**Background**

Families and anglers with inflatable boats and air mattresses need to fill them on a beach or campsite, away from any power. They want an upright hand air pump that one adult works while standing, and that empties the boat again for packing. It is sold as a cheap product, so cost matters more than finish or long service life.

**Goals**

- Displace at least 3.5 litres of air for each full up-and-down cycle, at about 20 cycles a minute.
- Work up to 0.3 bar and survive 1 bar.
- Need no more than 180 N on the handle, in either direction, at 0.2 bar.
- Blow and suck through the same hose.
- Fit boat valves with plain bores of 16 to 26 mm, and plug valves with a flap and bores of 7 to 11 mm.
- Reach a valve at ground level 1 m from the pump, with the handle at any height.
- Keep the small fittings from getting lost.
- Open by hand, without tools, for cleaning and greasing.

**Constraints**

- 50,000 pumps a year.
- Stored size without the hose: at most 510 mm high and 250 mm wide. Mass with the hose: at most 1 kg.
- Whatever the user stands on must carry 800 N on either side.
- One hand may push a single grip with 250 N. Someone may pull the hose with 250 N.
- Sand, sea water and wet hands are normal. Nothing may rust.
- The maker is a plastics moulder. Its moulds can have sliding cores but no unscrewing ones. Assembly is by hand, with no step that needs adjusting.

---

**How much air for 180 N**

Three numbers pull against each other: 3.5 litres a cycle, 180 N at 0.2 bar, and 510 mm of stored height. Foot, piston, cap and handle take about 170 mm of that height, which leaves at most 340 mm of stroke.

If only one stroke pumps, 3.5 litres over 340 mm needs 10,300 mm² of piston. At 0.2 bar that is 206 N before any friction, so it fails. Both strokes have to deliver. The bore may then lie between about 83 mm, where the stroke uses all the height, and 107 mm, where the force uses all 180 N. I choose a 94 mm bore and a 290 mm stroke:

- Down: 6,940 mm² × 290 mm = 2.0 litres, at 139 N.
- Up, less a 28 mm rod: 6,320 mm² × 290 mm = 1.8 litres, at 126 N.

**Getting air in and out of two rooms**

A double-acting pump needs an inlet and an outlet for the room above the piston and for the room below. Valves in the foot and the cap would need a duct up the outside of the barrel and a joint at the cap, which the user must unscrew. I put everything into the plunger instead. The piston is hollow, and a wall splits it into a rear intake chamber and a front delivery chamber. Each chamber has one valve in the top face and one in the bottom. The barrel stays a plain bucket.

The rod then has to carry two air paths. A divided extrusion would be a special profile that must be lined up at both ends. Two round tubes, one inside the other, are sawn stock. Fresh air goes down a 16 × 1 mm inner tube, and compressed air comes up the gap to the 28 × 3 mm rod. The passages are 154 and 179 mm². At 2 litres in 1.5 s the air moves at under 9 m/s, so they cost almost no pressure. Each path ends in its own port on the handle, front for blowing and rear for sucking. The price is that the hose rides up and down with the handle.

In pumping, the rod's worst load is 250 N on one grip, 70 mm off the axis: 17.6 Nm on a section modulus of 1,330 mm³ gives 13 MPa, plus 1 MPa of direct load. PVC takes that easily. A 22 × 2 mm rod would see over 30 MPa and choke the passages.

The valves are four equal rubber discs, 20 mm across, each over 145 mm² of windows. A moulded dish of 0.4 mm presses the rim on its seat, so no springs are needed and nothing rusts.

**A long bore that must not taper**

Barrel and foot are one polypropylene moulding. The usual half degree of draft over 360 mm would open the bore by 6 mm, while the piston ring has only about 0.7 mm of squeeze to give. So the bore widens by just 0.3 mm, on a long, draw-polished core. The 85 × 5 mm ring is squeezed about 14% at the bottom of the stroke and 12% at the top. The melt enters under the middle of the floor, which keeps that core centred.

The foot has a wing on each side, 225 mm across in all, with ribs that stand on the ground. With 800 N on one tread area, five ribs of 1.4 × 38 mm carry about 3 MPa.

The piston is ABS, because it must be both welded and cemented. Its body is welded ultrasonically to a lower plate, and the seam also runs along the wall between the chambers. Apart from the ring, only the plate's 12 mm skirt, 93.5 mm across, touches the bore. Its gate is in the middle and its parting line lies on the relieved foot, so no scar rubs the barrel. An acetal guide in the cap is the other bearing.

**A cap that strips off its core**

The barrel must open by hand, so the cap screws on. With no unscrewing cores, the cap's thread has to be pulled off the mould. It is 1 mm deep, about 2% of the radius, with a 5 mm pitch and two turns. The cap is also polypropylene, which stretches that far. At 1 bar the air lifts the cap with about 660 N. Two turns with 0.85 mm of overlap give some 530 mm², or 1.2 MPa. A lip inside the cap reaches into the barrel's mouth and stops it from bending inwards out of the thread. The rim lands on a bead, so the seal's 18% squeeze does not depend on how hard the user turns.

**Handle, hose and fittings**

The handle is one ABS moulding. Four side cores hollow its grips and ports, and two polypropylene plugs close the grips. The hose connector is a bayonet that fits either port. Two lugs go in, turn 45 degrees and are pressed back into square pockets by a rubber sleeve, which is also the seal. A twist alone cannot free it; it must first be pushed in 1.2 mm. A straight pull of 250 N puts about 14 MPa on the lugs' flats.

At the far end, a polypropylene coupling has a tapered nose. Alone it wedges in bores of 15.5 to 17.4 mm. Seven push-on polyethylene adapters cover 17.2 to 26.5 mm in overlapping steps, and come from one mould with the runner left on as their holder. Two slant-cut nozzles push plug-valve flaps open and seal from 6.6 to 12 mm between them. The small one has a moulded tether whose ring is trapped on the coupling's neck.

Bought parts are the corrugated hose, 1.35 m long with plain cuffs, a net bag with a drawcord, and three O-rings. Rod and inner tube are sawn from extruded tube, and the sleeve from rubber tube. The discs are compression moulded. Everything else is injection moulded, which 50,000 a year justifies.

**Order of assembly**

1. Press two discs into the piston body and two into the plate. Fit the ring, weld, and leak-test.
2. Cement in the inner tube, then the rod over it.
3. Put rod seal, guide and cap seal into the cap, and slide the cap over the rod's chamfered end.
4. Cement on the handle and push in the grip plugs.
5. Grease the bore, ease the piston in, and screw the cap down.
6. Lock in the connector with its sleeve. Slip the net bag's loop over the hose's cuff as far as the first rib, and pull it tight. Put the tether's ring on the coupling, then push the hose onto both fittings.
7. Push in the large nozzle, and leak-test both strokes. Put the adapters in the bag.

**Check against the brief**

- Air per cycle: met, 3.8 litres swept. About 0.25 litre stays above the piston at the top stop and 0.1 litre below it at the bottom; at 0.2 bar their expansion costs some 0.07 litre a cycle.
- Hand force at 0.2 bar: 140 N at most before friction, so 40 N is left for the seals, the valves and the large nozzle; to be tested. The small nozzle's bore of some 14 mm² adds about 0.05 bar, or 35 N, at full pace. With it the user may have to slow down. Whether a slower pace will do for plug valves under 9 mm is a question to the buyer, since a tip that enters a 7 mm bore has little room for a wider passage.
- 0.3 bar working, 1 bar proof: the barrel's wall sees at most 2.3 MPa of hoop stress at 1 bar, where the mouth thins to 2.1 mm. The cap's crown, the barrel's floor, the piston's flat faces, weld, cement, valves and the hose's push-on joints are to be tested.
- Blowing and sucking: met, by changing ports.
- Valve bores: met, 15.5 to 26.5 mm plain and 6.6 to 12 mm plug.
- Reach: met, about 1.1 m with the handle up. The port is then 0.73 m above the ground, and √(1.35² − 0.73²) = 1.14 m.
- Small fittings: met, as long as the user puts them back. The small nozzle is tethered, but the large one is loose, and so are the runner with its adapters and any adapter cut from it. A net bag with a drawcord holds them all, at the price of one more bought part. It is tied round the hose's cuff beyond the connector's tail, where the cord doesn't clamp the barbs. The runner is 95 mm across and 18 mm high, so it needs a bag 113 mm wide when flat; this one has 130 mm.
- Opening by hand: met for bore, piston ring and cap seal. Missed for rod seal, guide and delivery discs: they stay inside the cemented plunger, so the spare part is the plunger with its cap. The buyer has yet to say whether that is enough at this price; if not, the joints of handle and piston must be made to open by hand.
- Size: met, 458 mm high and 225 mm wide.
- Mass: not shown yet. The estimate of about 0.9 kg is close to the limit of 1 kg and assumes 100 g for the hose; the parts' volumes have to be added up and a hose weighed.
- 800 N on a wing: met on firm ground, with 3 MPa in ribs that yield at about 30 MPa; soft sand, where the wing bends, is to be tested.
- 250 N on one grip: 14 MPa in the rod and about 16 MPa in the handle's neck, where PVC yields at about 50 MPa and ABS at about 40 MPa, so met in those two. The cemented sockets are to be tested. At the top stop, guide and skirt are only 83 mm apart and carry about 210 N each; wear there is to be tested.
- 250 N on the hose: met at the bayonet for a straight pull, as 14 MPa is under half of what polypropylene bears. Missed with the handle fully up and nobody holding it: a level pull then acts 340 mm above the guide and bends the rod to 64 MPa, more than PVC stands. The hose's cuff must therefore slip off the connector at about 100 N, which bends the rod to 26 MPa, and go back on by hand. Its barbs have to be worked out and tested for that before release, as air at 1 bar already pushes the cuff off with some 30 N. The model doesn't yet have barbs worked out for this. A sideways pull on the connector is to be tested. So is the cuffs' grip on their barbs, since polyethylene relaxes.
- Rust: met, there is no metal.
- Sand and wet hands: not shown. The model has no filter in the intake port and no wiper on the rod, and its grips are smooth. Trials with wet sand and wet hands must settle, before release, whether it needs them and a rougher grip.
- Tooling and hand assembly: met. No mould has an unscrewing core, and no step needs adjusting.
- Cost: not costed.

design.py (build123d, millimetres) builds the pieces and their assembly, and ends with product, the parts list, where each made piece names the folder of its shop programs. Its other words: bodies: what moves as one, the first standing still; joins: how the copies of a body hold; joints: a tree, each at 0 in the pose drawn; after: joints that move first; holds_by: the pair that keeps a setting, or hand, or load; flexible: thin and springy; stops: copies that meet at the end of a range; order: each copy with the way it comes from, and how far; show: about six seconds of the product at work; comes_out: pulls right out; beside: lies by the product; limbs: a latch, tab or flap that bends as part of its piece; yearly: how many are made in a year; spec: the ratings, loads, sizes and flows of such a product; turn: leaves its place by turning; lead: screwed in along its way.

FILE: design.py
"""Double-action hand pump, 2 x 2 litres, with hose, nozzles and valve adapters.

Air comes in at the handle's rear port and runs down the inner tube to the piston's rear chamber.
It leaves the front chamber between inner tube and rod, and so reaches the front port and the hose.
"""
from itertools import pairwise
from math import degrees, radians, tan

from build123d import *


STROKE = 290
WALL, DRAFT = 2.5, 0.6
TIGHT = 0.08  # interference of plugs and tapers when pushed home
PLAY = 0.4  # of the rod in its guide, and of hooks and lugs in their slots

# Foot
BASE_HALF, TIP_HALF, CORNER_R = 112, 27, 6
APEX, APEX_R = 59, 50
DECK_Z, DECK_FLAT, TIP_Z, BLEND_R = 12, 62, 19.5, 4
TREADS, TREAD_PITCH, TREAD_X = 9, 4.5, 82
TREAD_L, TREAD_W, TREAD_H = 32, 1.8, 0.7
RIB, LONG_RIBS, LONG_PITCH, CROSS_RIBS, CROSS_PITCH = 1.4, 7, 6.5, 7, 28
GATE_D = 4.5  # the post at the middle crossing, through which the melt enters

# Barrel
BARREL_D, BEAD_D, BEAD_H = 100, 105, 2.5
BORE, BORE_TAPER = 94, 0.3  # +-0.2; from floor to mouth it widens only so much, on a draw-polished core
LEAD_IN, LEAD_IN_L = 0.7, 3  # eases the piston ring in

# Moulded thread of barrel and cap, as deep as the cap can strip off its core
MOUTH_D, MOUTH_DRAFT = 100.4, 1
CAP_PITCH, CAP_TURNS, THREAD_Z = 5, 2, 4
THREAD_H, THREAD_CREST, THREAD_GAP, FLANK = 1, 1, 0.15, 30

# Cap
CAP_Z, CAP_D, CAP_H = 356, 107, 42
SKIRT_H, CROWN_D, CROWN_T = 19, 38, 3
CAP_RIBS, CAP_RIB_W, CAP_RIB_H = 18, 3, 1.3
SHOULDER_Z, CHANNEL_W, SEAL_GAP, LIP_H, LIP_T = 19, 3.5, 2.45, 5.5, 1.8  # closed channel of the cap seal
BOSS_Z, BOSS_D, GLAND_D, GLAND_H = 17, 38, 32.8, 4  # seat of rod seal and guide
CATCH_Z, CATCH_L, CATCH = 4, 4, 0.45  # the guide's bead

# Rod, inner tube and their sockets
ROD_D, ROD_BORE = 28, 22
ROD_CHAMFER, ROD_CHAMFER_L = 0.8, 3  # eases the rod seal on
SOCKET_D, SOCKET_L = 33.5, 26
TUBE_D, TUBE_BORE = 16, 14
TUBE_SEAT_L, DUCT_D = 7, 19.2
CEMENT_GAP, TUBE_END_PLAY = 0.1, 1

# Piston and valves
PISTON_Z, PISTON_H = 26, 28
LAND_D, LAND_H, LAND_RELIEF = 93.5, 12, 0.2  # the plate's skirt, which alone bears on the bore
PISTON_RIM_D, GROOVE_D, GROOVE_W = 92.4, 85.3, 5.9
WELL_Z, DIVIDER, BRACES = 12, 2, 6
TONGUE, WELD_GROOVE, WELD_RIDGE = 1, 1.4, 0.35
VALVE_Y, VALVE_PORT_D, VALVE_SPOKE = 28, 16.5, 1.6
VALVE_D, VALVE_T, STEM_D, STEM_BARB = 20, 1, 3, 0.6
PRELOAD, VALVE_LIFT = 0.4, 35

# Handle
HANDLE_Z, HUB_D, HUB_TOP = 441, 34, 14
DISH_D, DISH_H = 29, 1.2  # the sunk top of the hub
GRIP_D, GRIP_FROM, GRIP_END = 31, 31, 110
NECK_D, NECK_X, RIM_D, RIM_L = 23, 19, 34, 5
GUSSET_X, GUSSET_Z, GUSSET_T = 31, -10, 3
PORT_D, PORT_END = 26, 32
KEEL_D, KEEL_SPREAD = 13, 17.6  # two swellings of each port, over its keyways
PLUG_D, PLUG_H = 30, 2

# Inside the handle, and its rear port
GRIP_BORE, PLUG_L = 26, 10
HOOK_AT, HOOK_L, HOOK_W, HOOK_H = 6.5, 2.5, 3.5, 0.5
HUB_BORE, HUB_CEILING, TUBE_TOP = 25, 10.5, -8
PORT_FLOOR, PORT_BORE, WINDOW_D, INLET_W = 14, 21.1, 15, 10.5

# Bayonet of both ports: a rubber sleeve seals it, and presses two lugs into square-sided pockets
LUG_Y, LUG_W, LUG_L, LUG_TIP = 25, 6, 4, 12.7
LOCK_TURN, LOCK_PUSH, NIB = 45, 1.5, 1.2
SLEEVE_D, SLEEVE_BORE, SLEEVE_L, SLEEVE_SQUEEZE = 19, 15, 8.5, 1
COLLAR_D, SPIGOT_D, SPIGOT_BORE = 21, 15.3, 12.5

# Hose and its fittings
HOSE_D, TROUGH_D, HOSE_PITCH = 25.5, 21.5, 4.8
CUFF_D, CUFF_L, FITTING_D = 23.5, 28, 20
HOSE_BORE = 19.7
TAIL_L, TAIL_WALL, BARB, BARBS_AT = 26, 2, 0.3, (9, 18)
CUFF_AT, CUFF_STOP_D = 36, 22.5
NECK_WAIST_D, NECK_L, FLANGE_D = 18, 13, 23.5
NOSE_D, NOSE_FROM, NOSE_TIP = 15.5, 16, 29
NOSE_SLOPE = 0.075  # the bare nose wedges in valves of 15.5 to 17.5 mm
SLOPE, STAND_OFF = 0.03, 4  # the nozzles wedge on a 6% taper, short of their stops

# Nozzles and tether
SHANK_D, SHANK_L, STOP_D, STOP_T = 14, 22, 20, 2.2
LARGE_TAPER = (12, 8, 43, 57)  # root, tip, length and slant, for plug valves of 9 to 12 mm
SMALL_TAPER = (10.5, 6, 41, 45)
RING_D, RING_BORE, STRAP_W, STRAP_T = 26.5, 21, 4, 2
CURL_AT, CURL_R, CURL_FROM, REACH = (-4, -3), 15.5, 65, 64

# Adapters for boat valves on their runner: the outside diameter grows by steps, and each taper overlaps the next
ADAPTER_D, ADAPTER_STEP, ADAPTERS = 19, 1.25, (3, 5, 6, 2, 4, 0, 1)
ADAPTER_H, ADAPTER_WALL, ADAPTER_TAPER = 18, 1.8, 0.9
ADAPTER_SEAT = 9
STAR_R, STAR_HUB_D, SPOKE = 34, 18, 2.2

# Net bag for the loose fittings, which hangs from the hose's cuff by a loop of its cord
BAG_W, BAG_L, BAG_T, BAG_DROP, LOOP_BORE = 130, 160, 1.5, 45, 23.2
BAG_AT = CUFF_AT + TAIL_L + 0.25  # beyond the connector's tail, so that the cord doesn't clamp the barbs

# O-rings, bore and cord
PISTON_RING, ROD_SEAL, CAP_SEAL = (85, 5), (28, 3), (93, 3)

HUB_FOOT = CAP_Z + CAP_H - HANDLE_Z
ROD_TOP = HUB_FOOT + SOCKET_L
MOUTH_Z = CAP_Z + SHOULDER_Z - SEAL_GAP
ROD_Z, TUBE_Z = PISTON_Z + PISTON_H, PISTON_Z + WELL_Z
ROD_L, TUBE_L = HANDLE_Z + ROD_TOP - ROD_Z, HANDLE_Z + TUBE_TOP - TUBE_Z - TUBE_END_PLAY
PLATE_Z = PISTON_Z - WELD_RIDGE  # the plate lies on the ridge, as it does before the weld melts it
GUIDE_L = CAP_H - CROWN_T - GLAND_H - BOSS_Z
CONNECTOR_Y = PORT_FLOOR + SLEEVE_L - SLEEVE_SQUEEZE
WAIST_Z = NOSE_TIP - SHANK_L

# Intake discs lie outside the piston's rear chamber, delivery discs inside its front chamber
VALVES = {"upper intake": Location((0, VALVE_Y, ROD_Z)),
          "upper delivery": Location((0, -VALVE_Y, ROD_Z - WALL), (180, 0, 0)),
          "lower intake": Location((0, VALVE_Y, PLATE_Z), (180, 0, 0)),
          "lower delivery": Location((0, -VALVE_Y, PLATE_Z + WALL))}

FORWARD = Rot(90, 0, 0)
IN_PORT = Pos(0, -CONNECTOR_Y, HANDLE_Z) * FORWARD
HOSE_WAY = [(-1, -135, 431), (-15, -184, 396), (-32, -214, 369), (-47, -241, 342), (-68, -269, 291), (-89, -272, 228),
            (-113, -250, 158), (-121, -216, 113), (-109, -170, 89), (-93, -105, 71), (-76, -35, 52), (-58, 35, 34),
            (-6, 80, 22), (55, 84, 15), (116, 42.5, 14), (157, -37, 20), (195, -122, 39), (222, -206, 56)]
OUTLET = Pos(252, -297, 39) * Rot(22, 0, 0) * Rot(0, 0, 17)
HANG, ASKEW = 22, 24
ON_NECK = OUTLET * FORWARD * Pos(0, 0, NECK_L / 2) * Rot(0, 0, -HANG)
STAR_PLACE = Location((78, -154, 0), (0, 0, 86))


def lean(length):
    """What the draft takes off a side over this length."""
    return length * tan(radians(DRAFT))


def turned(*points, arc=360, mode=Mode.ADD):
    """Revolves an outline of (radius, z) about Z."""
    with BuildSketch(Plane.XZ) as outline:
        Polygon(*points, align=None)
    return revolve(outline.sketch, Axis.Z if arc > 0 else -Axis.Z, abs(arc), mode=mode)


def base_form(inset):
    """A diamond whose deck curves up to both tips, and falls by the draft to front and rear."""
    with BuildPart() as form:
        with BuildSketch() as plan:
            half = [(BASE_HALF, -TIP_HALF), (BASE_HALF + lean(TIP_HALF), 0), (BASE_HALF, TIP_HALF), (0, APEX)]
            Polygon(*half, *[(-x, -y) for x, y in half], align=None)
            fillet([v for v in plan.vertices() if abs(v.X) > 1 and abs(v.Y) > 1], CORNER_R)
            fillet([v for v in plan.vertices() if abs(v.X) < 1], APEX_R)
            if inset:
                offset(amount=-inset)
        extrude(amount=TIP_Z + 1, taper=2)
        with BuildSketch(Plane.XZ.shift_origin((0, 0, -inset))):
            with BuildLine():
                Polyline((BASE_HALF + 1, TIP_Z), (BASE_HALF + 1, -1), (0, -1), (0, DECK_Z), (DECK_FLAT, DECK_Z))
                TangentArc((DECK_FLAT, DECK_Z), (BASE_HALF + 1, TIP_Z), tangent=(1, 0))
            make_face()
            mirror(about=Plane.YZ)
        extrude(amount=APEX, both=True, taper=0 if inset else DRAFT, mode=Mode.INTERSECT)
    return form.part


def base_pockets():  # the ribbed underside, which carries a foot's weight while the handle lifts the barrel
    tip, root = RIB / 2, RIB / 2 + lean(TIP_Z)
    with BuildPart() as pockets:
        add(base_form(WALL))
        for across, count, pitch, reach in ((Plane.XZ, CROSS_RIBS, CROSS_PITCH, APEX), (Plane.YZ, LONG_RIBS, LONG_PITCH, BASE_HALF),
                                            (Plane.YZ, 2, (LONG_RIBS + 1) * LONG_PITCH, CROSS_RIBS // 2 * CROSS_PITCH)):
            with BuildSketch(across), GridLocations(pitch, 0, count, 1):
                Polygon((-tip, 0), (tip, 0), (root, TIP_Z), (-root, TIP_Z), align=None)
            extrude(amount=reach, both=True, mode=Mode.SUBTRACT)
        with BuildSketch():
            Circle(GATE_D / 2)
        extrude(amount=DECK_Z, taper=-DRAFT, mode=Mode.SUBTRACT)
    return pockets.part


def neck_r(z):
    """The radius of the barrel's threaded mouth, so high above the bead."""
    return MOUTH_D / 2 - z * tan(radians(MOUTH_DRAFT))


def thread_ridge(z, proud, way):
    """Starts at height z; its crest stands so proud of the mouth."""
    crest, half, sunk = neck_r(z) + proud, THREAD_CREST / 2, THREAD_H + 0.4
    root, foot = crest + way * sunk, half + sunk * tan(radians(FLANK))
    with BuildPart() as ridge:
        with BuildSketch(Plane.XZ):
            Polygon((crest, way * half), (root, way * foot), (root, -way * foot), (crest + way * 0.1, -way * half), align=None)
        sweep(path=Helix(CAP_PITCH, CAP_PITCH * CAP_TURNS, crest, cone_angle=-MOUTH_DRAFT), is_frenet=True)
    return Pos(0, 0, z) * Rot(0, 0, 90) * ridge.part


def barrel_bore():
    r, mouth = BORE / 2, (BORE + BORE_TAPER) / 2
    with BuildPart() as bore:
        turned((0, DECK_Z), (r, DECK_Z), (mouth, MOUTH_Z - LEAD_IN_L), (mouth + LEAD_IN, MOUTH_Z), (0, MOUTH_Z))
        fillet(bore.edges().filter_by(GeomType.CIRCLE).sort_by(Axis.Z)[0], WALL / 2)
    return bore.part


def make_barrel():
    """Barrel and foot are one moulding. The cap is screwed down on the bead under the thread."""
    r, bead, deck = BARREL_D / 2, BEAD_D / 2, DECK_Z - lean(APEX)
    end = TREAD_W / 2 - lean(TREAD_L / 2)
    half = [(end, -TREAD_L / 2), (TREAD_W / 2, 0), (end, TREAD_L / 2)]
    with BuildPart() as treads:
        with BuildSketch(Plane.XY.offset(DECK_Z - 1)):
            with Locations((-TREAD_X, 0), (TREAD_X, 0)), GridLocations(TREAD_PITCH, 0, TREADS, 1):
                Polygon(*half, *[(-x, -y) for x, y in half], align=None)
        extrude(amount=TIP_Z)
        add(Pos(0, 0, TREAD_H) * base_form(0), mode=Mode.INTERSECT)
    with BuildPart() as barrel:
        add(base_form(0))
        top = barrel.faces().filter_by(lambda f: f.normal_at().Z > 0.5).edges()
        fillet([e for e in top if abs(e.center().Y) > 1 and abs(abs(e.center().X) - DECK_FLAT) > 1], 1.5)
        add(treads.part)
        with BuildSketch(Plane.XZ):
            with BuildLine():
                wall = Polyline((r, deck + BLEND_R), (r, CAP_Z - BEAD_H), (bead, CAP_Z - BEAD_H + 0.5), (bead, CAP_Z), (neck_r(0), CAP_Z),
                                (neck_r(MOUTH_Z - CAP_Z), MOUTH_Z), (0, MOUTH_Z), (0, deck), (r + BLEND_R, deck))
                RadiusArc(wall @ 1, wall @ 0, BLEND_R)
            make_face()
        revolve(axis=Axis.Z)
        add(Pos(0, 0, CAP_Z) * thread_ridge(THREAD_Z, THREAD_H, -1))
        add([barrel_bore(), base_pockets()], mode=Mode.SUBTRACT)
    return barrel.part


def guide_seat():  # outline of the guide in the cap's boss, with the bead that snaps in
    r, top = GLAND_D / 2 + lean(GUIDE_L - CATCH_Z), CATCH_Z + CATCH_L
    return [(r + 0.1, 0), (r, CATCH_Z), (r + CATCH, CATCH_Z + 0.2), (r + CATCH - 0.1, top - 2), (r - lean(CATCH_L), top)]


def make_cap():
    """Its rim stops on the barrel's bead; the seal lies in a channel between its skirt and a lip that backs the barrel's mouth."""
    out, crown, boss, ceiling = CAP_D / 2, CROWN_D / 2, BOSS_D / 2, CAP_H - CROWN_T
    lip, step, room, eave = BORE / 2 - 0.1, MOUTH_Z - CAP_Z - 1, THREAD_GAP + THREAD_H, (out - 0.3, SKIRT_H)
    with BuildPart() as cap:
        with BuildSketch(Plane.XZ) as section:
            with BuildLine():
                skirt = Polyline(eave, (out, 0), (neck_r(0) + room, 0), (neck_r(step) + room, step), (lip + CHANNEL_W, step + 1),
                                 (lip + CHANNEL_W - lean(SEAL_GAP), SHOULDER_Z), (lip, SHOULDER_Z), (lip - 0.1, SHOULDER_Z - LIP_H),
                                 (lip - LIP_T, SHOULDER_Z - LIP_H), (lip - LIP_T - 0.2, SHOULDER_Z + 3))
                core = Polyline((crown, CAP_H), (ROD_D / 2 + 0.3, CAP_H), (ROD_D / 2 + 0.3, ceiling), (GLAND_D / 2 - lean(GLAND_H), ceiling),
                                *[(r, BOSS_Z + z) for r, z in guide_seat()[::-1]], (boss, BOSS_Z), (boss + 0.3, ceiling - 0.5))
                SagittaArc(core @ 0, skirt @ 0, 1)
                SagittaArc(core @ 1, skirt @ 1, 0.7)
            make_face()
            fillet(section.vertices().sort_by_distance(eave)[0], 2.5)
            fillet([section.vertices().sort_by_distance(line @ 1)[0] for line in (core, skirt)], 1)
        revolve(axis=Axis.Z)
        with BuildSketch(), PolarLocations(out, CAP_RIBS, 90):
            Rectangle(2 * CAP_RIB_H, CAP_RIB_W)
        extrude(amount=SKIRT_H - 1.5, taper=1.5)
        add(thread_ridge(THREAD_Z - THREAD_CREST - (THREAD_H - THREAD_GAP) * tan(radians(FLANK)), THREAD_GAP, 1))
    return cap.part


def make_rod_guide():
    r = (ROD_D + PLAY) / 2
    with BuildPart() as guide:
        turned((r + lean(GUIDE_L + CROWN_T), -CROWN_T), (BOSS_D / 2, -CROWN_T), (BOSS_D / 2, 0), *guide_seat(), (GLAND_D / 2, GUIDE_L), (r, GUIDE_L))
    return guide.part


def make_rod():  # plain from end to end
    r, bore = ROD_D / 2, ROD_BORE / 2
    with BuildPart() as rod:
        turned((bore, 0), (r, 0), (r, ROD_L - ROD_CHAMFER_L), (r - ROD_CHAMFER, ROD_L), (bore, ROD_L))
    return rod.part


def make_inner_tube():
    with BuildPart() as tube:
        with BuildSketch():
            Circle(TUBE_D / 2)
            Circle(TUBE_BORE / 2, mode=Mode.SUBTRACT)
        extrude(amount=TUBE_L)
    return tube.part


def rod_socket(mouth, way):
    """Cuts the plain socket in which an end of the rod is cemented."""
    r, floor = (ROD_D + CEMENT_GAP) / 2, mouth + way * SOCKET_L
    turned((0, mouth), (r + 0.6, mouth), (r + lean(SOCKET_L - 1), mouth + way), (r, floor), (0, floor), mode=Mode.SUBTRACT)


def tube_seat(floor, way):  # outline of the seat in which an end of the inner tube is cemented
    r, grip = TUBE_D / 2 + CEMENT_GAP, TUBE_SEAT_L - 1
    return [(TUBE_BORE / 2, floor), (r, floor), (r + lean(grip), floor + way * grip), (r + 0.4, floor + way * TUBE_SEAT_L)]


def valve_seats(z):
    """Cuts two seats through the wall above z: four windows round a stem hole."""
    with BuildSketch(Plane.XY.offset(z)) as seats, Locations((0, VALVE_Y), (0, -VALVE_Y)):
        Circle(VALVE_PORT_D / 2)
        Rectangle(VALVE_D, VALVE_SPOKE, rotation=45, mode=Mode.SUBTRACT)
        Rectangle(VALVE_D, VALVE_SPOKE, rotation=-45, mode=Mode.SUBTRACT)
        Circle(STEM_D / 2 + 2, mode=Mode.SUBTRACT)
        Circle(STEM_D / 2)
    extrude(seats.sketch, WALL, mode=Mode.SUBTRACT)


def weld_seam(width, ridge=0):  # the ultrasonic weld runs round the rim and along the wall between the chambers
    rim, duct = (GROOVE_D - WALL) / 2, (DUCT_D + TUBE_BORE) / 4
    with BuildPart() as seam:
        with BuildSketch(Plane.XY.offset(WALL)):
            Circle(rim + width / 2)
            Circle(rim - width / 2, mode=Mode.SUBTRACT)
            Circle(duct + width / 2)
            Rectangle(DUCT_D, DUCT_D, align=(Align.CENTER, Align.MIN), mode=Mode.SUBTRACT)
            Rectangle(2 * rim, width)
            Circle(duct - width / 2, mode=Mode.SUBTRACT)
        extrude(amount=-TONGUE - ridge)
        if ridge:  # the tongue's edge lands first, and melts
            chamfer(seam.edges().group_by(Axis.Z)[0], ridge)
    return seam.part


def make_piston_body():
    r, land, deck, duct = GROOVE_D / 2, WALL + GROOVE_W, PISTON_H - WALL, DUCT_D / 2
    well, rim, top = ROD_BORE / 2, WELL_Z + TUBE_SEAT_L, PISTON_H + SOCKET_L
    with BuildPart() as brace:  # carries a side load from the socket to the rim
        for z, reach in ((PISTON_H, r - 2), (top - 2, SOCKET_D / 2 - 0.5)):
            with BuildSketch(Plane((ROD_D / 2, 0, z))):
                Rectangle(reach - ROD_D / 2, DIVIDER - 2 * lean(z - PISTON_H), align=(Align.MIN, Align.CENTER))
        loft()
    with BuildPart() as body:
        turned((r - WALL, WALL), (r, WALL), (r + 0.15, land), (PISTON_RIM_D / 2, land), (PISTON_RIM_D / 2, land + WALL), (r, land + WALL),
               (r - 0.4, PISTON_H), (SOCKET_D / 2 + lean(SOCKET_L), PISTON_H), (SOCKET_D / 2, top), (0, top), (0, deck),
               (r - WALL - 0.5, deck))
        fillet(body.edges().filter_by(GeomType.CIRCLE).filter_by_position(Axis.Z, deck, PISTON_H), 1)
        with PolarLocations(0, BRACES):
            add(brace.part)
        with BuildSketch(Plane.XY.offset(WALL)):  # wall between the chambers
            Rectangle(GROOVE_D - WALL, DIVIDER)
        extrude(amount=deck - WALL, taper=-DRAFT)
        # the inner tube opens to the rear below its seat, the rod to the front above it
        turned((0, WALL), (duct, WALL), (duct + 0.3, rim), (0, rim), arc=-180)
        turned((0, WELL_Z - DIVIDER), (duct, WELL_Z - DIVIDER), (duct + 0.3, rim - DIVIDER), (well + DIVIDER - 0.5, rim - DIVIDER),
               (well + DIVIDER, deck), (0, deck), arc=180)
        turned((0, WALL), (TUBE_BORE / 2 + 0.2, WALL), *tube_seat(WELL_Z, 1), (well - 0.5, rim), (well, PISTON_H), (0, PISTON_H),
               mode=Mode.SUBTRACT)
        rod_socket(top, -1)
        valve_seats(deck)
        add(weld_seam(TONGUE, WELD_RIDGE))
    return body.part


def make_piston_plate():  # its top is the lower wall of the ring's groove; its skirt guides the piston
    r, foot = LAND_D / 2, WALL - LAND_H
    with BuildPart() as plate:
        turned((0, WALL), (0, 0), (r - WALL, 0), (r - WALL + 0.3, foot), (r - LAND_RELIEF, foot), (r, foot + 2), (r - lean(LAND_H - 2), WALL))
        fillet(plate.edges().filter_by(GeomType.CIRCLE).filter_by_position(Axis.Z, -0.1, 0.1), 1)
        valve_seats(0)
        add(weld_seam(WELD_GROOVE), mode=Mode.SUBTRACT)
    return plate.part


def make_valve_disc():  # an umbrella valve: the barb pulls the dished rim onto the seat
    r, stem = VALVE_D / 2, STEM_D / 2
    with BuildPart() as disc:
        turned((0, 0), (stem + 1, 0), (stem + 1.5, 0.5), (r - 1, -PRELOAD), (r, -PRELOAD), (r, VALVE_T - PRELOAD),
               (stem + 1, VALVE_T + 0.6), (0, VALVE_T + 0.6))
        turned((0, 0), (0, -2 * WALL), (stem - STEM_BARB, -2 * WALL), (stem + STEM_BARB, -WALL - 0.5), (stem + STEM_BARB, -WALL),
               (stem, -WALL), (stem, 0))
    return disc.part

def grip_hollow():
    r, floor = GRIP_BORE / 2, HUB_BORE / 2 + WALL
    with BuildPart() as hollow:
        with BuildSketch() as outline:
            Polygon((floor, 0), (GRIP_END, 0), (GRIP_END, r), (GRIP_FROM - 2, r - lean(GRIP_END - GRIP_FROM)),
                    (NECK_X + 1, NECK_D / 2 - 3), (floor, NECK_D / 2 - 3.2), align=None)
            fillet([v for v in outline.vertices() if v.Y > 1 and v.X < GRIP_FROM], 1)
        revolve(axis=Axis.X)
    return hollow.part


def port_bore():  # with two keyways for the lugs
    depth = PORT_END - PORT_FLOOR
    with BuildPart() as bore:
        turned((0, 0), (PORT_BORE / 2, 0), (PORT_BORE / 2 + lean(depth), depth), (0, depth))
        with BuildSketch(Plane.XY.offset(depth)):
            Rectangle(LUG_W + 2 * PLAY, 2 * (LUG_TIP + PLAY), rotation=LOCK_TURN)
        extrude(amount=CONNECTOR_Y - PORT_END, taper=DRAFT)
    return Pos(0, -PORT_FLOOR) * FORWARD * bore.part

def hub_room():  # takes the air that comes up the rod
    with BuildPart() as room:
        turned((0, ROD_TOP), (HUB_BORE / 2, ROD_TOP), (HUB_BORE / 2 - lean(HUB_CEILING - ROD_TOP), HUB_CEILING), (0, HUB_CEILING))
    return room.part


def duct_bore():  # seats the inner tube
    with BuildPart() as bore:
        turned((0, HUB_CEILING), (TUBE_BORE / 2 - lean(HUB_CEILING - TUBE_TOP), HUB_CEILING), *tube_seat(TUBE_TOP, -1),
               (0, TUBE_TOP - TUBE_SEAT_L))
    return bore.part


def front_window():  # from the hub's room to the outlet port
    with BuildPart() as window:
        with BuildSketch(Plane.ZX.offset(-PORT_FLOOR)):
            Circle(WINDOW_D / 2)
        extrude(amount=PORT_FLOOR, taper=1)
        add(hub_room(), mode=Mode.SUBTRACT)
    return window.part


def rear_window():  # from the inlet port to the duct
    with BuildPart() as window:
        with BuildSketch(Plane.XZ.offset(-PORT_FLOOR)):
            with Locations((0, TUBE_TOP + 1.5)):
                RectangleRounded(INLET_W, PORT_D, 3, align=(Align.CENTER, Align.MIN))
            Circle(WINDOW_D / 2, mode=Mode.INTERSECT)
        extrude(amount=PORT_FLOOR, taper=1)
        add(duct_bore(), mode=Mode.SUBTRACT)
    return window.part


def make_handle():
    hub, grip, duct, mouth, bridge = HUB_D / 2, GRIP_D / 2, DUCT_D / 2, TUBE_TOP - TUBE_SEAT_L, INLET_W / 2 + 1.5
    with BuildPart() as arm:  # one grip, its gusset and one port
        with BuildSketch():
            with BuildLine():
                neck = Polyline((GRIP_END, grip), (GRIP_END, 0), (hub / 2, 0), (hub / 2, NECK_D / 2), (NECK_X, NECK_D / 2))
                TangentArc((GRIP_FROM, grip), neck @ 1, tangent=(-1, 0))
                Line((GRIP_FROM, grip), (GRIP_END - RIM_L, grip))
                SagittaArc((GRIP_END - RIM_L, grip), neck @ 0, RIM_D / 2 - grip)
            make_face()
        revolve(axis=Axis.X)
        for z, reach in ((HUB_FOOT + 1, hub), (GUSSET_Z, GUSSET_X)):
            with BuildSketch(Plane.XY.offset(z)):
                Rectangle(reach, GUSSET_T + 2 * lean(z - HUB_FOOT), align=(Align.MIN, Align.CENTER))
        loft()
        with BuildSketch(Plane((GRIP_END - HOOK_AT - HOOK_L / 2, 0, -RIM_D / 2))):  # window for the plug's hook
            Rectangle(HOOK_L + 2 * PLAY, HOOK_W + 2 * PLAY)
        extrude(amount=grip / 2, taper=1, mode=Mode.SUBTRACT)
        with BuildSketch(Plane.XZ):
            Circle(PORT_D / 2)
            with PolarLocations(KEEL_SPREAD / 2, 2, 90 + LOCK_TURN):
                Circle(KEEL_D / 2)
            make_hull()
        extrude(amount=PORT_END)
        side, seat, back = (LUG_W + PLAY) / 2, LUG_L / 2, -LUG_L / 2 - LOCK_PUSH
        for turn in (0, 180):  # a lug is pushed in, turned past the nib and pressed back into its pocket
            with BuildSketch(Plane(Rot(0, turn, 0) * Pos(0, -LUG_Y, PORT_BORE / 3))):
                Polygon((side, -back), (side, -seat), (-side, -seat), (-side, NIB - seat), (-LUG_W - 1, NIB - seat), (-LUG_W - 1, -back), align=None)
            extrude(amount=PORT_D / 3, taper=-DRAFT, mode=Mode.SUBTRACT)
    with BuildPart() as handle:
        turned((0, HUB_FOOT), (hub - lean(-HUB_FOOT), HUB_FOOT), (hub, 0), (hub - lean(HUB_TOP), HUB_TOP), (0, HUB_TOP))
        fillet(handle.edges().filter_by(GeomType.CIRCLE).sort_by(Axis.Z)[-1], 0.8)
        with PolarLocations(0, 2):
            add(arm.part)
            add([grip_hollow(), port_bore()], mode=Mode.SUBTRACT)
        add([hub_room(), front_window()], mode=Mode.SUBTRACT)
        turned((0, mouth), (duct, mouth), (duct + lean(HUB_CEILING - mouth), HUB_CEILING), (0, HUB_CEILING))  # inlet duct
        with BuildSketch(Plane.XZ) as side:  # its branch to the rear port
            Polygon((-bridge, TUBE_TOP - 0.5), (bridge, TUBE_TOP - 0.5), (bridge + 0.3, HUB_CEILING), (-bridge - 0.3, HUB_CEILING), align=None)
            fillet(side.vertices().group_by(Axis.Y)[0], 4.5)
        extrude(amount=-HUB_BORE / 2 - 0.5)
        add([duct_bore(), rear_window()], mode=Mode.SUBTRACT)
        rod_socket(HUB_FOOT, 1)
        with BuildSketch(Plane.XY.offset(HUB_TOP)):
            Circle(DISH_D / 2)
        extrude(amount=-DISH_H, taper=30, mode=Mode.SUBTRACT)
    return handle.part


def make_grip_plug():
    r = (GRIP_BORE + TIGHT) / 2
    corner = (r - 2, -0.3)
    with BuildPart() as plug:
        with BuildSketch(Plane.XZ) as section:
            with BuildLine():  # hollow skirt
                skirt = Polyline((0, PLUG_H), (0, -0.3), corner, (r - 1.7, -PLUG_L), (r - 0.5, -PLUG_L),
                                 (r - lean(PLUG_L - 1), 1 - PLUG_L), (r, 0), (PLUG_D / 2, 0), (PLUG_D / 2, 1))
                TangentArc(skirt @ 0, skirt @ 1, tangent=(1, 0))
            make_face()
            fillet(section.vertices().sort_by_distance(corner)[0], 1)
        revolve(axis=Axis.Z)
        with BuildSketch(Plane.XZ), Locations((r, -HOOK_AT)):  # hook
            Polygon((-1, 0), (-1, -HOOK_L), (-0.3, -HOOK_L), (HOOK_H, -0.5), (HOOK_H, 0), align=None)
        extrude(amount=HOOK_W / 2, both=True)
    return plug.part


def hose_tail(z, way):  # outline of a barbed tail, from the cuff's edge at z to its tip
    r = FITTING_D / 2
    barbs = [point for at in BARBS_AT for point in ((r, at), (r + BARB, at + BARB), (r, at + 5))]
    return [(radius, z + way * along) for radius, along in ((r, 0), *barbs, (r - 0.6, TAIL_L))]


def make_hose_connector():
    """Straight, so that the hose leaves the handle level and arches down in front of it."""
    r, collar, stop, bore = FITTING_D / 2, COLLAR_D / 2, CUFF_STOP_D / 2, FITTING_D / 2 - TAIL_WALL
    nose, depth = PORT_FLOOR + LOCK_PUSH - CONNECTOR_Y, PORT_END - CONNECTOR_Y
    with BuildPart() as connector:
        turned((SPIGOT_BORE / 2, nose), (SPIGOT_D / 2 - 0.4, nose), (SPIGOT_D / 2, nose + 1), (SPIGOT_D / 2 + 0.1, 0), (collar - 0.3, 0),
               (collar, 0.5), (collar, depth), (r, depth + 1), (r, CUFF_AT - WALL - 1), (stop, CUFF_AT - WALL), (stop, CUFF_AT),
               *hose_tail(CUFF_AT, 1), (bore, CUFF_AT + TAIL_L), (bore - lean(CUFF_AT + TAIL_L), 3), (SPIGOT_BORE / 2 + lean(-nose), 0))
        for side in PolarLocations(0, 2):  # lugs, with a lead-in that rides over the nib and a square heel
            with BuildSketch(Plane(side * Pos(0, LUG_TIP + 1, LUG_Y - CONNECTOR_Y) * FORWARD)) as lug:
                Rectangle(LUG_W, LUG_L)
                chamfer(lug.vertices().sort_by_distance((LUG_W, LUG_L))[0], NIB)
            extrude(amount=LUG_TIP - r + 2)
            fillet(connector.edges(Select.NEW), 0.3)
        Cylinder(LUG_TIP, 3 * (CUFF_AT + TAIL_L), mode=Mode.INTERSECT)
    return connector.part


def make_connector_seal():  # 40 Shore A; drawn at its free length
    with BuildPart() as sleeve:
        with BuildSketch():
            Circle(SLEEVE_D / 2)
            Circle(SLEEVE_BORE / 2, mode=Mode.SUBTRACT)
        extrude(amount=SLEEVE_L)
    return sleeve.part


def make_hose():
    start, end = Plane(IN_PORT).offset(CUFF_AT + CUFF_L), Plane(OUTLET * FORWARD).offset(-CUFF_L)
    way = Spline(start.origin, *HOSE_WAY, end.origin, tangents=(start.z_dir, end.z_dir), tangent_scalars=(1, 1))
    count, stations = round(way.length / HOSE_PITCH), [start]
    for share in [*((k + 0.5) / count for k in range(count)), 1]:
        stations.append(Plane(way @ share, stations[-1].y_dir.cross(way % share), way % share))
    ribs, end = stations[1:-1], stations[-1]
    foot, crest = 0.36 * HOSE_PITCH, 0.2 * HOSE_PITCH
    outline = Polyline((TROUGH_D / 2, 0, -foot), (HOSE_D / 2, 0, -crest), (HOSE_D / 2, 0, crest), (TROUGH_D / 2, 0, foot))
    rib = [Face.revolve(edge, 360, Axis.Z) for edge in outline.edges()]
    troughs = [((a.offset(foot), TROUGH_D), (b.offset(-foot), TROUGH_D)) for a, b in pairwise(ribs)]
    cuffs_and_bore = [(ribs[-1].offset(foot), TROUGH_D), (end, CUFF_D), (end.offset(CUFF_L), CUFF_D),
                      *((at, HOSE_BORE) for at in (end.offset(CUFF_L), end, *ribs[::-2], start, start.offset(-CUFF_L))),
                      (start.offset(-CUFF_L), CUFF_D), (start, CUFF_D), (ribs[0].offset(-foot), TROUGH_D)]
    bands = [Face.make_surface_from_curves(*(Edge.make_circle(d / 2, at) for at, d in band)) for band in (*troughs, *pairwise(cuffs_and_bore))]
    with BuildPart() as hose:
        add(Solid(Shell([at * face for at in ribs for face in rib] + bands)), clean=False)
    return hose.part


def make_outlet_coupling():
    """Nozzles plug into its nose, and adapters push over it."""
    bore, neck, mouth = FITTING_D / 2 - TAIL_WALL, NECK_WAIST_D / 2, (SHANK_D - TIGHT) / 2 - SLOPE * STAND_OFF
    nose, root = NOSE_D / 2, NOSE_D / 2 + NOSE_SLOPE * (NOSE_TIP - NOSE_FROM)
    with BuildPart() as coupling:
        turned(*hose_tail(0, -1)[::-1], (neck, 0), (neck, NECK_L), (FLANGE_D / 2, NECK_L), (FLANGE_D / 2, NECK_L + WALL), (root + 0.6, NECK_L + WALL),
               (root, NOSE_FROM), (nose, NOSE_TIP), (mouth, NOSE_TIP), (mouth - SLOPE * (NOSE_TIP - WAIST_Z), WAIST_Z),
               (neck - TAIL_WALL - 0.3, 0), (bore - 0.5, -4), (bore, -TAIL_L))
    return coupling.part


def slanted_tip(tip, length, slant):
    return Plane(Pos(0, 0, WALL + length - (tip / 2 - 1.3) * tan(radians(slant))) * Rot(-slant, 0, 0))


def nozzle_bore(root, tip, length, slant):
    r = SHANK_D / 2 - SLOPE * SHANK_L - 1.2
    with BuildPart() as bore:
        turned((0, -SHANK_L), (r, -SHANK_L), (r - lean(SHANK_L), -1), (root / 2 - 1.7, WALL), (tip / 2 - 1, WALL + length), (0, WALL + length))
        split(bisect_by=slanted_tip(tip, length, slant), keep=Keep.BOTTOM)
    return bore.part


def nozzle(root, tip, length, slant):
    """Taper shank, stop flange and a spout whose slanted tip opens a plug valve's flap."""
    with BuildPart() as spout:
        turned((0, -SHANK_L), (SHANK_D / 2 - SLOPE * SHANK_L, -SHANK_L), (SHANK_D / 2, 0), (STOP_D / 2, 0.2), (STOP_D / 2, STOP_T),
               (root / 2, WALL), (tip / 2, WALL + length), (0, WALL + length))
        split(bisect_by=slanted_tip(tip, length, slant), keep=Keep.BOTTOM)
        add(nozzle_bore(root, tip, length, slant), mode=Mode.SUBTRACT)
    return spout.part


def make_large_nozzle():
    return nozzle(*LARGE_TAPER)


def make_small_nozzle():
    """One moulding with its tether and keeper ring, which lie flat in the plane of its flange."""
    with BuildPart() as tethered:
        with BuildSketch(Plane.XY.offset(STOP_T)):
            with BuildLine():
                curl = CenterArc(CURL_AT, CURL_R, CURL_FROM, 270 - CURL_FROM)
                TangentArc(curl @ 1, (REACH - SHANK_D / 2, -STRAP_W), tangent=curl % 1)
            trace(line_width=STRAP_W)
            Circle(RING_D / 2)
            Circle(RING_BORE / 2, mode=Mode.SUBTRACT)
        extrude(amount=-STRAP_T)
        add(Pos(REACH, 0) * nozzle(*SMALL_TAPER))
    return tethered.part


def make_adapter_set():
    seat = (NOSE_D - TIGHT) / 2
    with BuildPart() as star:
        with BuildSketch():
            Circle(STAR_HUB_D / 2)
            with PolarLocations(0, len(ADAPTERS)):
                Rectangle(STAR_R - ADAPTER_D / 2 + 0.5, SPOKE, align=(Align.MIN, Align.CENTER))
        extrude(amount=SPOKE)
        for place, step in zip(PolarLocations(STAR_R, len(ADAPTERS)), ADAPTERS):
            r = (ADAPTER_D + step * ADAPTER_STEP) / 2
            mouth = max(r - ADAPTER_TAPER / 2 - ADAPTER_WALL, seat)
            with BuildPart(mode=Mode.PRIVATE) as sleeve:  # its foot has the taper of the coupling's nose
                turned((seat + NOSE_SLOPE * ADAPTER_SEAT, 0), (r, 0), (r - ADAPTER_TAPER, ADAPTER_H),
                       (mouth + lean(ADAPTER_H - ADAPTER_SEAT), ADAPTER_H), (mouth + lean(1), ADAPTER_SEAT + 1), (seat, ADAPTER_SEAT))
                fillet(sleeve.edges().group_by(Axis.Z)[-1].sort_by(SortBy.LENGTH)[-1], 0.3)
                if step >= max(ADAPTERS) - 1:  # cored out round its seat
                    turned((seat + 1.5, WALL), (mouth - 0.1, WALL), (mouth + lean(1), ADAPTER_SEAT + 1), (seat + 1.1, ADAPTER_SEAT + 1),
                           mode=Mode.SUBTRACT)
            add(place * sleeve.part)
    return star.part


def make_net_bag():  # drawn flat and empty, with its loop pulled tight
    with BuildPart() as bag:
        with BuildSketch():
            Circle(LOOP_BORE / 2 + BAG_T)
            Rectangle(BAG_T, BAG_DROP, align=(Align.CENTER, Align.MAX))
            with Locations((0, 1 - BAG_DROP)):
                RectangleRounded(BAG_W, BAG_L, 10, align=(Align.CENTER, Align.MAX))
            Circle(LOOP_BORE / 2, mode=Mode.SUBTRACT)
        extrude(amount=BAG_T)
    return bag.part


def make_o_ring(bore, cord):
    with BuildPart() as ring:  # drawn unsqueezed
        Torus((bore + cord) / 2, cord / 2)
    return ring.part


if __name__ == "__main__":
    disc, plug = make_valve_disc(), make_grip_plug()
    assembly = Compound(children=[
        Location((0, 0, 0)) * make_barrel(),  # Barrel-1
        Location((0, 0, CAP_Z)) * make_cap(),  # Cap-1
        Location((0, 0, MOUTH_Z + SEAL_GAP / 2)) * make_o_ring(*CAP_SEAL),  # Cap seal-1
        Location((0, 0, CAP_Z + CAP_H - CROWN_T - GLAND_H / 2)) * make_o_ring(*ROD_SEAL),  # Rod seal-1
        Location((0, 0, CAP_Z + BOSS_Z)) * make_rod_guide(),  # Rod guide-1
        Location((0, 0, ROD_Z)) * make_rod(),  # Rod-1
        Location((0, 0, TUBE_Z)) * make_inner_tube(),  # Inner tube-1
        Location((0, 0, PISTON_Z)) * make_piston_body(),  # Piston body-1
        Location((0, 0, PLATE_Z)) * make_piston_plate(),  # Piston plate-1
        Location((0, 0, (PLATE_Z + PISTON_Z + GROOVE_W) / 2 + WALL)) * make_o_ring(*PISTON_RING),  # Piston ring-1
        *[place * disc for place in VALVES.values()],  # Valve disc
        Location((0, 0, HANDLE_Z)) * make_handle(),  # Handle-1
        *[side * Location((0, 0, HANDLE_Z), (0, 90, 0)) * plug for side in PolarLocations(GRIP_END, 2)],  # Grip plug
        IN_PORT * make_hose_connector(),  # Hose connector-1
        IN_PORT * Location((0, 0, -SLEEVE_L)) * make_connector_seal(),  # Connector seal-1
        Location((0, 0, 0)) * make_hose(),  # Hose-1
        IN_PORT * Location((0, 0, BAG_AT)) * make_net_bag(),  # Net bag-1
        OUTLET * FORWARD * make_outlet_coupling(),  # Outlet coupling-1
        OUTLET * FORWARD * Location((0, 0, NOSE_TIP + STAND_OFF), (0, 0, 90)) * make_large_nozzle(),  # Large nozzle-1
        ON_NECK * Rot(0, -ASKEW, 0) * Location((0, 0, STRAP_T / 2 - STOP_T)) * make_small_nozzle(),  # Small nozzle-1
        STAR_PLACE * make_adapter_set(),  # Adapter set-1
    ])

GREY, BLACK, LILAC = "#8f8f92 plastic", "#1e1d1e plastic", "#857e87 plastic"
UP, DOWN, OUTWARD = [0, 0, 1], [0, 0, -1], Plane(OUTLET * FORWARD).z_dir
INLET, NOZZLE = [0, CONNECTOR_Y - 2, HANDLE_Z], (OUTLET * FORWARD * Pos(0, 0, NOSE_TIP + LARGE_TAPER[2] / 2)).position


def lifted(*names):
    return {name: VALVE_LIFT * (name in names) for name in VALVES}


product = {
    "name": "Double-action hand pump, 2 x 2 litres",
    "yearly": 50000,
    "pieces": {
        "Barrel": {"folder": "barrel", "material": "PP", "finish": GREY},
        "Cap": {"folder": "cap", "material": "PP", "finish": BLACK},
        "Rod guide": {"folder": "rod_guide", "material": "acetal (POM)", "finish": "white plastic"},
        "Rod": {"folder": "rod", "material": "PVC", "finish": BLACK},
        "Inner tube": {"folder": "inner_tube", "material": "PVC", "finish": GREY},
        "Piston body": {"folder": "piston_body", "material": "ABS", "finish": "white plastic"},
        "Piston plate": {"folder": "piston_plate", "material": "ABS", "finish": "white plastic"},
        "Valve disc": {"folder": "valve_disc", "material": "rubber NBR", "finish": "black rubber"},
        "Handle": {"folder": "handle", "material": "ABS", "finish": BLACK},
        "Grip plug": {"folder": "grip_plug", "material": "PP", "finish": BLACK},
        "Hose connector": {"folder": "hose_connector", "material": "PP", "finish": LILAC},
        "Connector seal": {"folder": "connector_seal", "material": "rubber NBR", "finish": "black rubber"},
        "Outlet coupling": {"folder": "outlet_coupling", "material": "PP", "finish": LILAC},
        "Large nozzle": {"folder": "large_nozzle", "material": "HDPE", "finish": LILAC},
        "Small nozzle": {"folder": "small_nozzle", "material": "HDPE", "finish": LILAC},
        "Adapter set": {"folder": "adapter_set", "material": "HDPE", "finish": BLACK},
        "Hose": {"bought": "corrugated PE air hose 25 mm x 1.35 m with 20 mm cuffs", "material": "LDPE", "finish": BLACK,
                 "grams": 100, "flexible": True},
        "Net bag": {"bought": "net bag 130 x 160 mm, 4 mm mesh, with drawcord", "material": "PP", "finish": BLACK,
                    "grams": 5, "flexible": True},
        # all rings are 50 Shore A; the piston's and the rod's have silicone grease, the cap's is dry, so that it brakes the thread
        "Piston ring": {"bought": "ORING %gx%g" % PISTON_RING, "material": "rubber NBR"},
        "Rod seal": {"bought": "ORING %gx%g" % ROD_SEAL, "material": "rubber NBR"},
        "Cap seal": {"bought": "ORING %gx%g" % CAP_SEAL, "material": "rubber NBR"},
    },
    "bodies": {
        "pump": ["Barrel-1"],
        "cap": ["Cap-1", "Cap seal-1", "Rod seal-1", "Rod guide-1"],
        "plunger": ["Handle-1", "Grip plug-1", "Grip plug-2", "Rod-1", "Inner tube-1", "Piston body-1", "Piston plate-1", "Piston ring-1",
                    "Valve disc-1", "Valve disc-2", "Valve disc-3", "Valve disc-4", "Hose connector-1", "Connector seal-1", "Hose-1",
                    "Outlet coupling-1", "Large nozzle-1", "Small nozzle-1", "Net bag-1"],
    },
    "joins": [
        ["Piston plate-1", "Piston body-1", "weld"],  # an ultrasonic weld
        ["Rod guide-1", "Cap-1", "snap"],
        ["Cap seal-1", "Cap-1", "press"],  # stretched over the cap's lip
        ["Valve disc-1", "Piston body-1", "snap"], ["Valve disc-2", "Piston body-1", "snap"],
        ["Valve disc-3", "Piston plate-1", "snap"], ["Valve disc-4", "Piston plate-1", "snap"],
        # gap-filling pipe cement holds and seals both ends of rod and inner tube
        ["Rod-1", "Piston body-1", "glue"], ["Rod-1", "Handle-1", "glue"],
        ["Inner tube-1", "Piston body-1", "glue"], ["Inner tube-1", "Handle-1", "glue"],
        ["Grip plug-1", "Handle-1", "snap"], ["Grip plug-2", "Handle-1", "snap"],
        ["Hose-1", "Hose connector-1", "press"], ["Hose-1", "Outlet coupling-1", "press"],  # each cuff is stretched over two barbs
        ["Small nozzle-1", "Outlet coupling-1", "linked"],  # the tether's ring is captive between flange and cuff
        ["Net bag-1", "Hose-1", "press"],  # the cord's loop is pulled tight round the cuff
        ["Large nozzle-1", "Outlet coupling-1", "press"],  # a taper that the hand pushes in until it wedges, and twists out
    ],
    "joints": [{"name": "stroke", "type": "turn-slide", "on": "pump", "moves": "plunger", "at": [0, 0, CAP_Z], "axis": UP,
                "range": {"slide": [0, STROKE], "turn": [-180, 180]}, "after": {"stroke.slide": 2 * TIP_Z},
                "holds_by": ["Piston ring-1", "Barrel-1"]},
               {"name": "cap", "type": "screw", "on": "pump", "moves": "cap", "at": [0, 0, CAP_Z], "axis": UP, "pitch": CAP_PITCH,
                "range": [0, 360 * CAP_TURNS], "comes_out": True, "after": {"stroke.slide": 2 * TIP_Z}, "holds_by": ["Cap seal-1", "Barrel-1"]}],
    "stops": [{"joint": "cap", "at": 0, "between": ["Cap-1", "Barrel-1"]},
              {"joint": "stroke.slide", "at": 0, "between": ["Handle-1", "Cap-1"]},
              {"joint": "stroke.slide", "at": STROKE, "between": ["Piston body-1", "Rod guide-1"]}],
    "limbs": [{"name": name, "of": f"Valve disc-{k}", "box": [[STEM_D, -VALVE_D, -1], [VALVE_D, VALVE_D, 2]],
               "at": (place * Pos(STEM_D, 0, VALVE_T)).position, "axis": -Plane(place).y_dir, "range": [0, VALVE_LIFT]}
              for k, (name, place) in enumerate(VALVES.items(), 1)],
    "beside": ["Adapter set-1"],  # in use one adapter is cut from the runner and takes the nozzle's place; the bag holds the rest

    "order": [
        {"put": ["Barrel-1"]},
        {"group": "plate", "steps": [
            {"put": ["Piston plate-1"]},
            {"put": ["Valve disc-3"], "from": DOWN, "travel": 10},
            {"put": ["Valve disc-4"], "from": UP, "travel": 10}]},
        {"group": "cap", "steps": [
            {"put": ["Cap-1"]},
            {"put": ["Rod seal-1"], "from": DOWN, "travel": 50},
            {"put": ["Rod guide-1"], "from": DOWN, "travel": 50},
            {"put": ["Cap seal-1"], "from": DOWN, "travel": 30}]},
        {"group": "plunger", "steps": [
            {"put": ["Piston body-1"]},
            {"put": ["Valve disc-1"], "from": UP, "travel": 40},
            {"put": ["Valve disc-2"], "from": DOWN, "travel": 40},
            {"put": ["Piston ring-1"], "from": DOWN, "travel": 10},
            {"put": ["@plate"], "from": DOWN, "travel": 10},
            {"put": ["Inner tube-1"], "from": UP, "travel": 50},
            {"put": ["Rod-1"], "from": UP, "travel": TUBE_L},  # a bush centres the inner tube in it until the cement has set
            {"put": ["@cap"], "from": UP, "travel": 90},
            {"put": ["Handle-1"], "from": UP, "travel": 45},
            {"put": ["Grip plug-1"], "from": [1, 0, 0], "travel": 15},
            {"put": ["Grip plug-2"], "from": [-1, 0, 0], "travel": 15}]},
        {"put": ["@plunger"], "path": [[0, 0, 3 * CAP_PITCH], [0, 0, CAP_Z]], "lead": CAP_PITCH, "at": [0, 0, CAP_Z]},
        {"group": "connector", "steps": [
            {"put": ["Hose connector-1"]},
            {"put": ["Connector seal-1"], "from": [0, 1, 0], "travel": 10}]},
        # from its place the connector is pushed in against its sleeve, turned to the keyways and drawn out
        {"put": ["@connector"], "turn": {"at": [0, 0, 0], "axis": [-1, 0, 0], "angle": degrees((LOCK_PUSH - 0.1) / HANDLE_Z)},
         "path": [[0, -0.1, 0], [0, -30, 0]], "lead": 0.1 * 360 / LOCK_TURN, "at": [0, 0, HANDLE_Z]},
        {"group": "hose", "steps": [
            {"put": ["Hose-1"]},
            {"put": ["Net bag-1"], "from": [0, 1, 0], "travel": 30}]},
        {"put": ["@hose"], "from": [0, -1, 0], "travel": CUFF_L},
        {"group": "outlet", "steps": [
            {"put": ["Outlet coupling-1"]},
            {"put": ["Small nozzle-1"], "from": -OUTWARD, "travel": 40,
             "turn": {"at": ON_NECK.position, "axis": Plane(ON_NECK).y_dir, "angle": ASKEW}}]},
        {"put": ["@outlet"], "from": OUTWARD, "travel": 35},
        {"put": ["Large nozzle-1"], "from": OUTWARD, "travel": 35},
        {"put": ["Adapter set-1"], "from": UP, "travel": 20},
    ],
    "show": 2 * [
        {"move": lifted("lower intake", "upper delivery"), "seconds": 0.15},
        {"move": {"stroke.slide": STROKE}, "seconds": 1.4},
        {"move": lifted("upper intake", "lower delivery"), "seconds": 0.15},
        {"move": {"stroke.slide": 0}, "seconds": 1.4},
        {"move": lifted(), "seconds": 0.1},
    ],
    "spec": {
        "size": [None, None, 460],
        "grams": 900,
        "work": [{"drive": "stroke.slide", "by": "arm", "out": "stroke.slide", "travel": STROKE, "newtons": 140}],
        "loads": [{"joint": "stroke.slide", "newtons": 250}, {"in": "Barrel-1", "bar": 1},
                  {"on": "Handle-1", "newtons": 250, "way": DOWN, "at": [(GRIP_FROM + GRIP_END) / 2, 0, HANDLE_Z + GRIP_D / 2]},
                  {"on": "Hose connector-1", "newtons": 250, "way": [0, -1, 0], "at": [0, -CONNECTOR_Y - CUFF_AT, HANDLE_Z]},
                  *({"on": "Barrel-1", "newtons": 800, "way": DOWN, "at": [x, 0, DECK_Z]} for x in (-TREAD_X, TREAD_X))],
        "flows": [{"of": "air", "bar": 0.3, "in": INLET, "out": NOZZLE, "open": lifted(f"{room} intake", f"{room} delivery"), "shut": lifted()}
                  for room in ("upper", "lower")],
    },
}
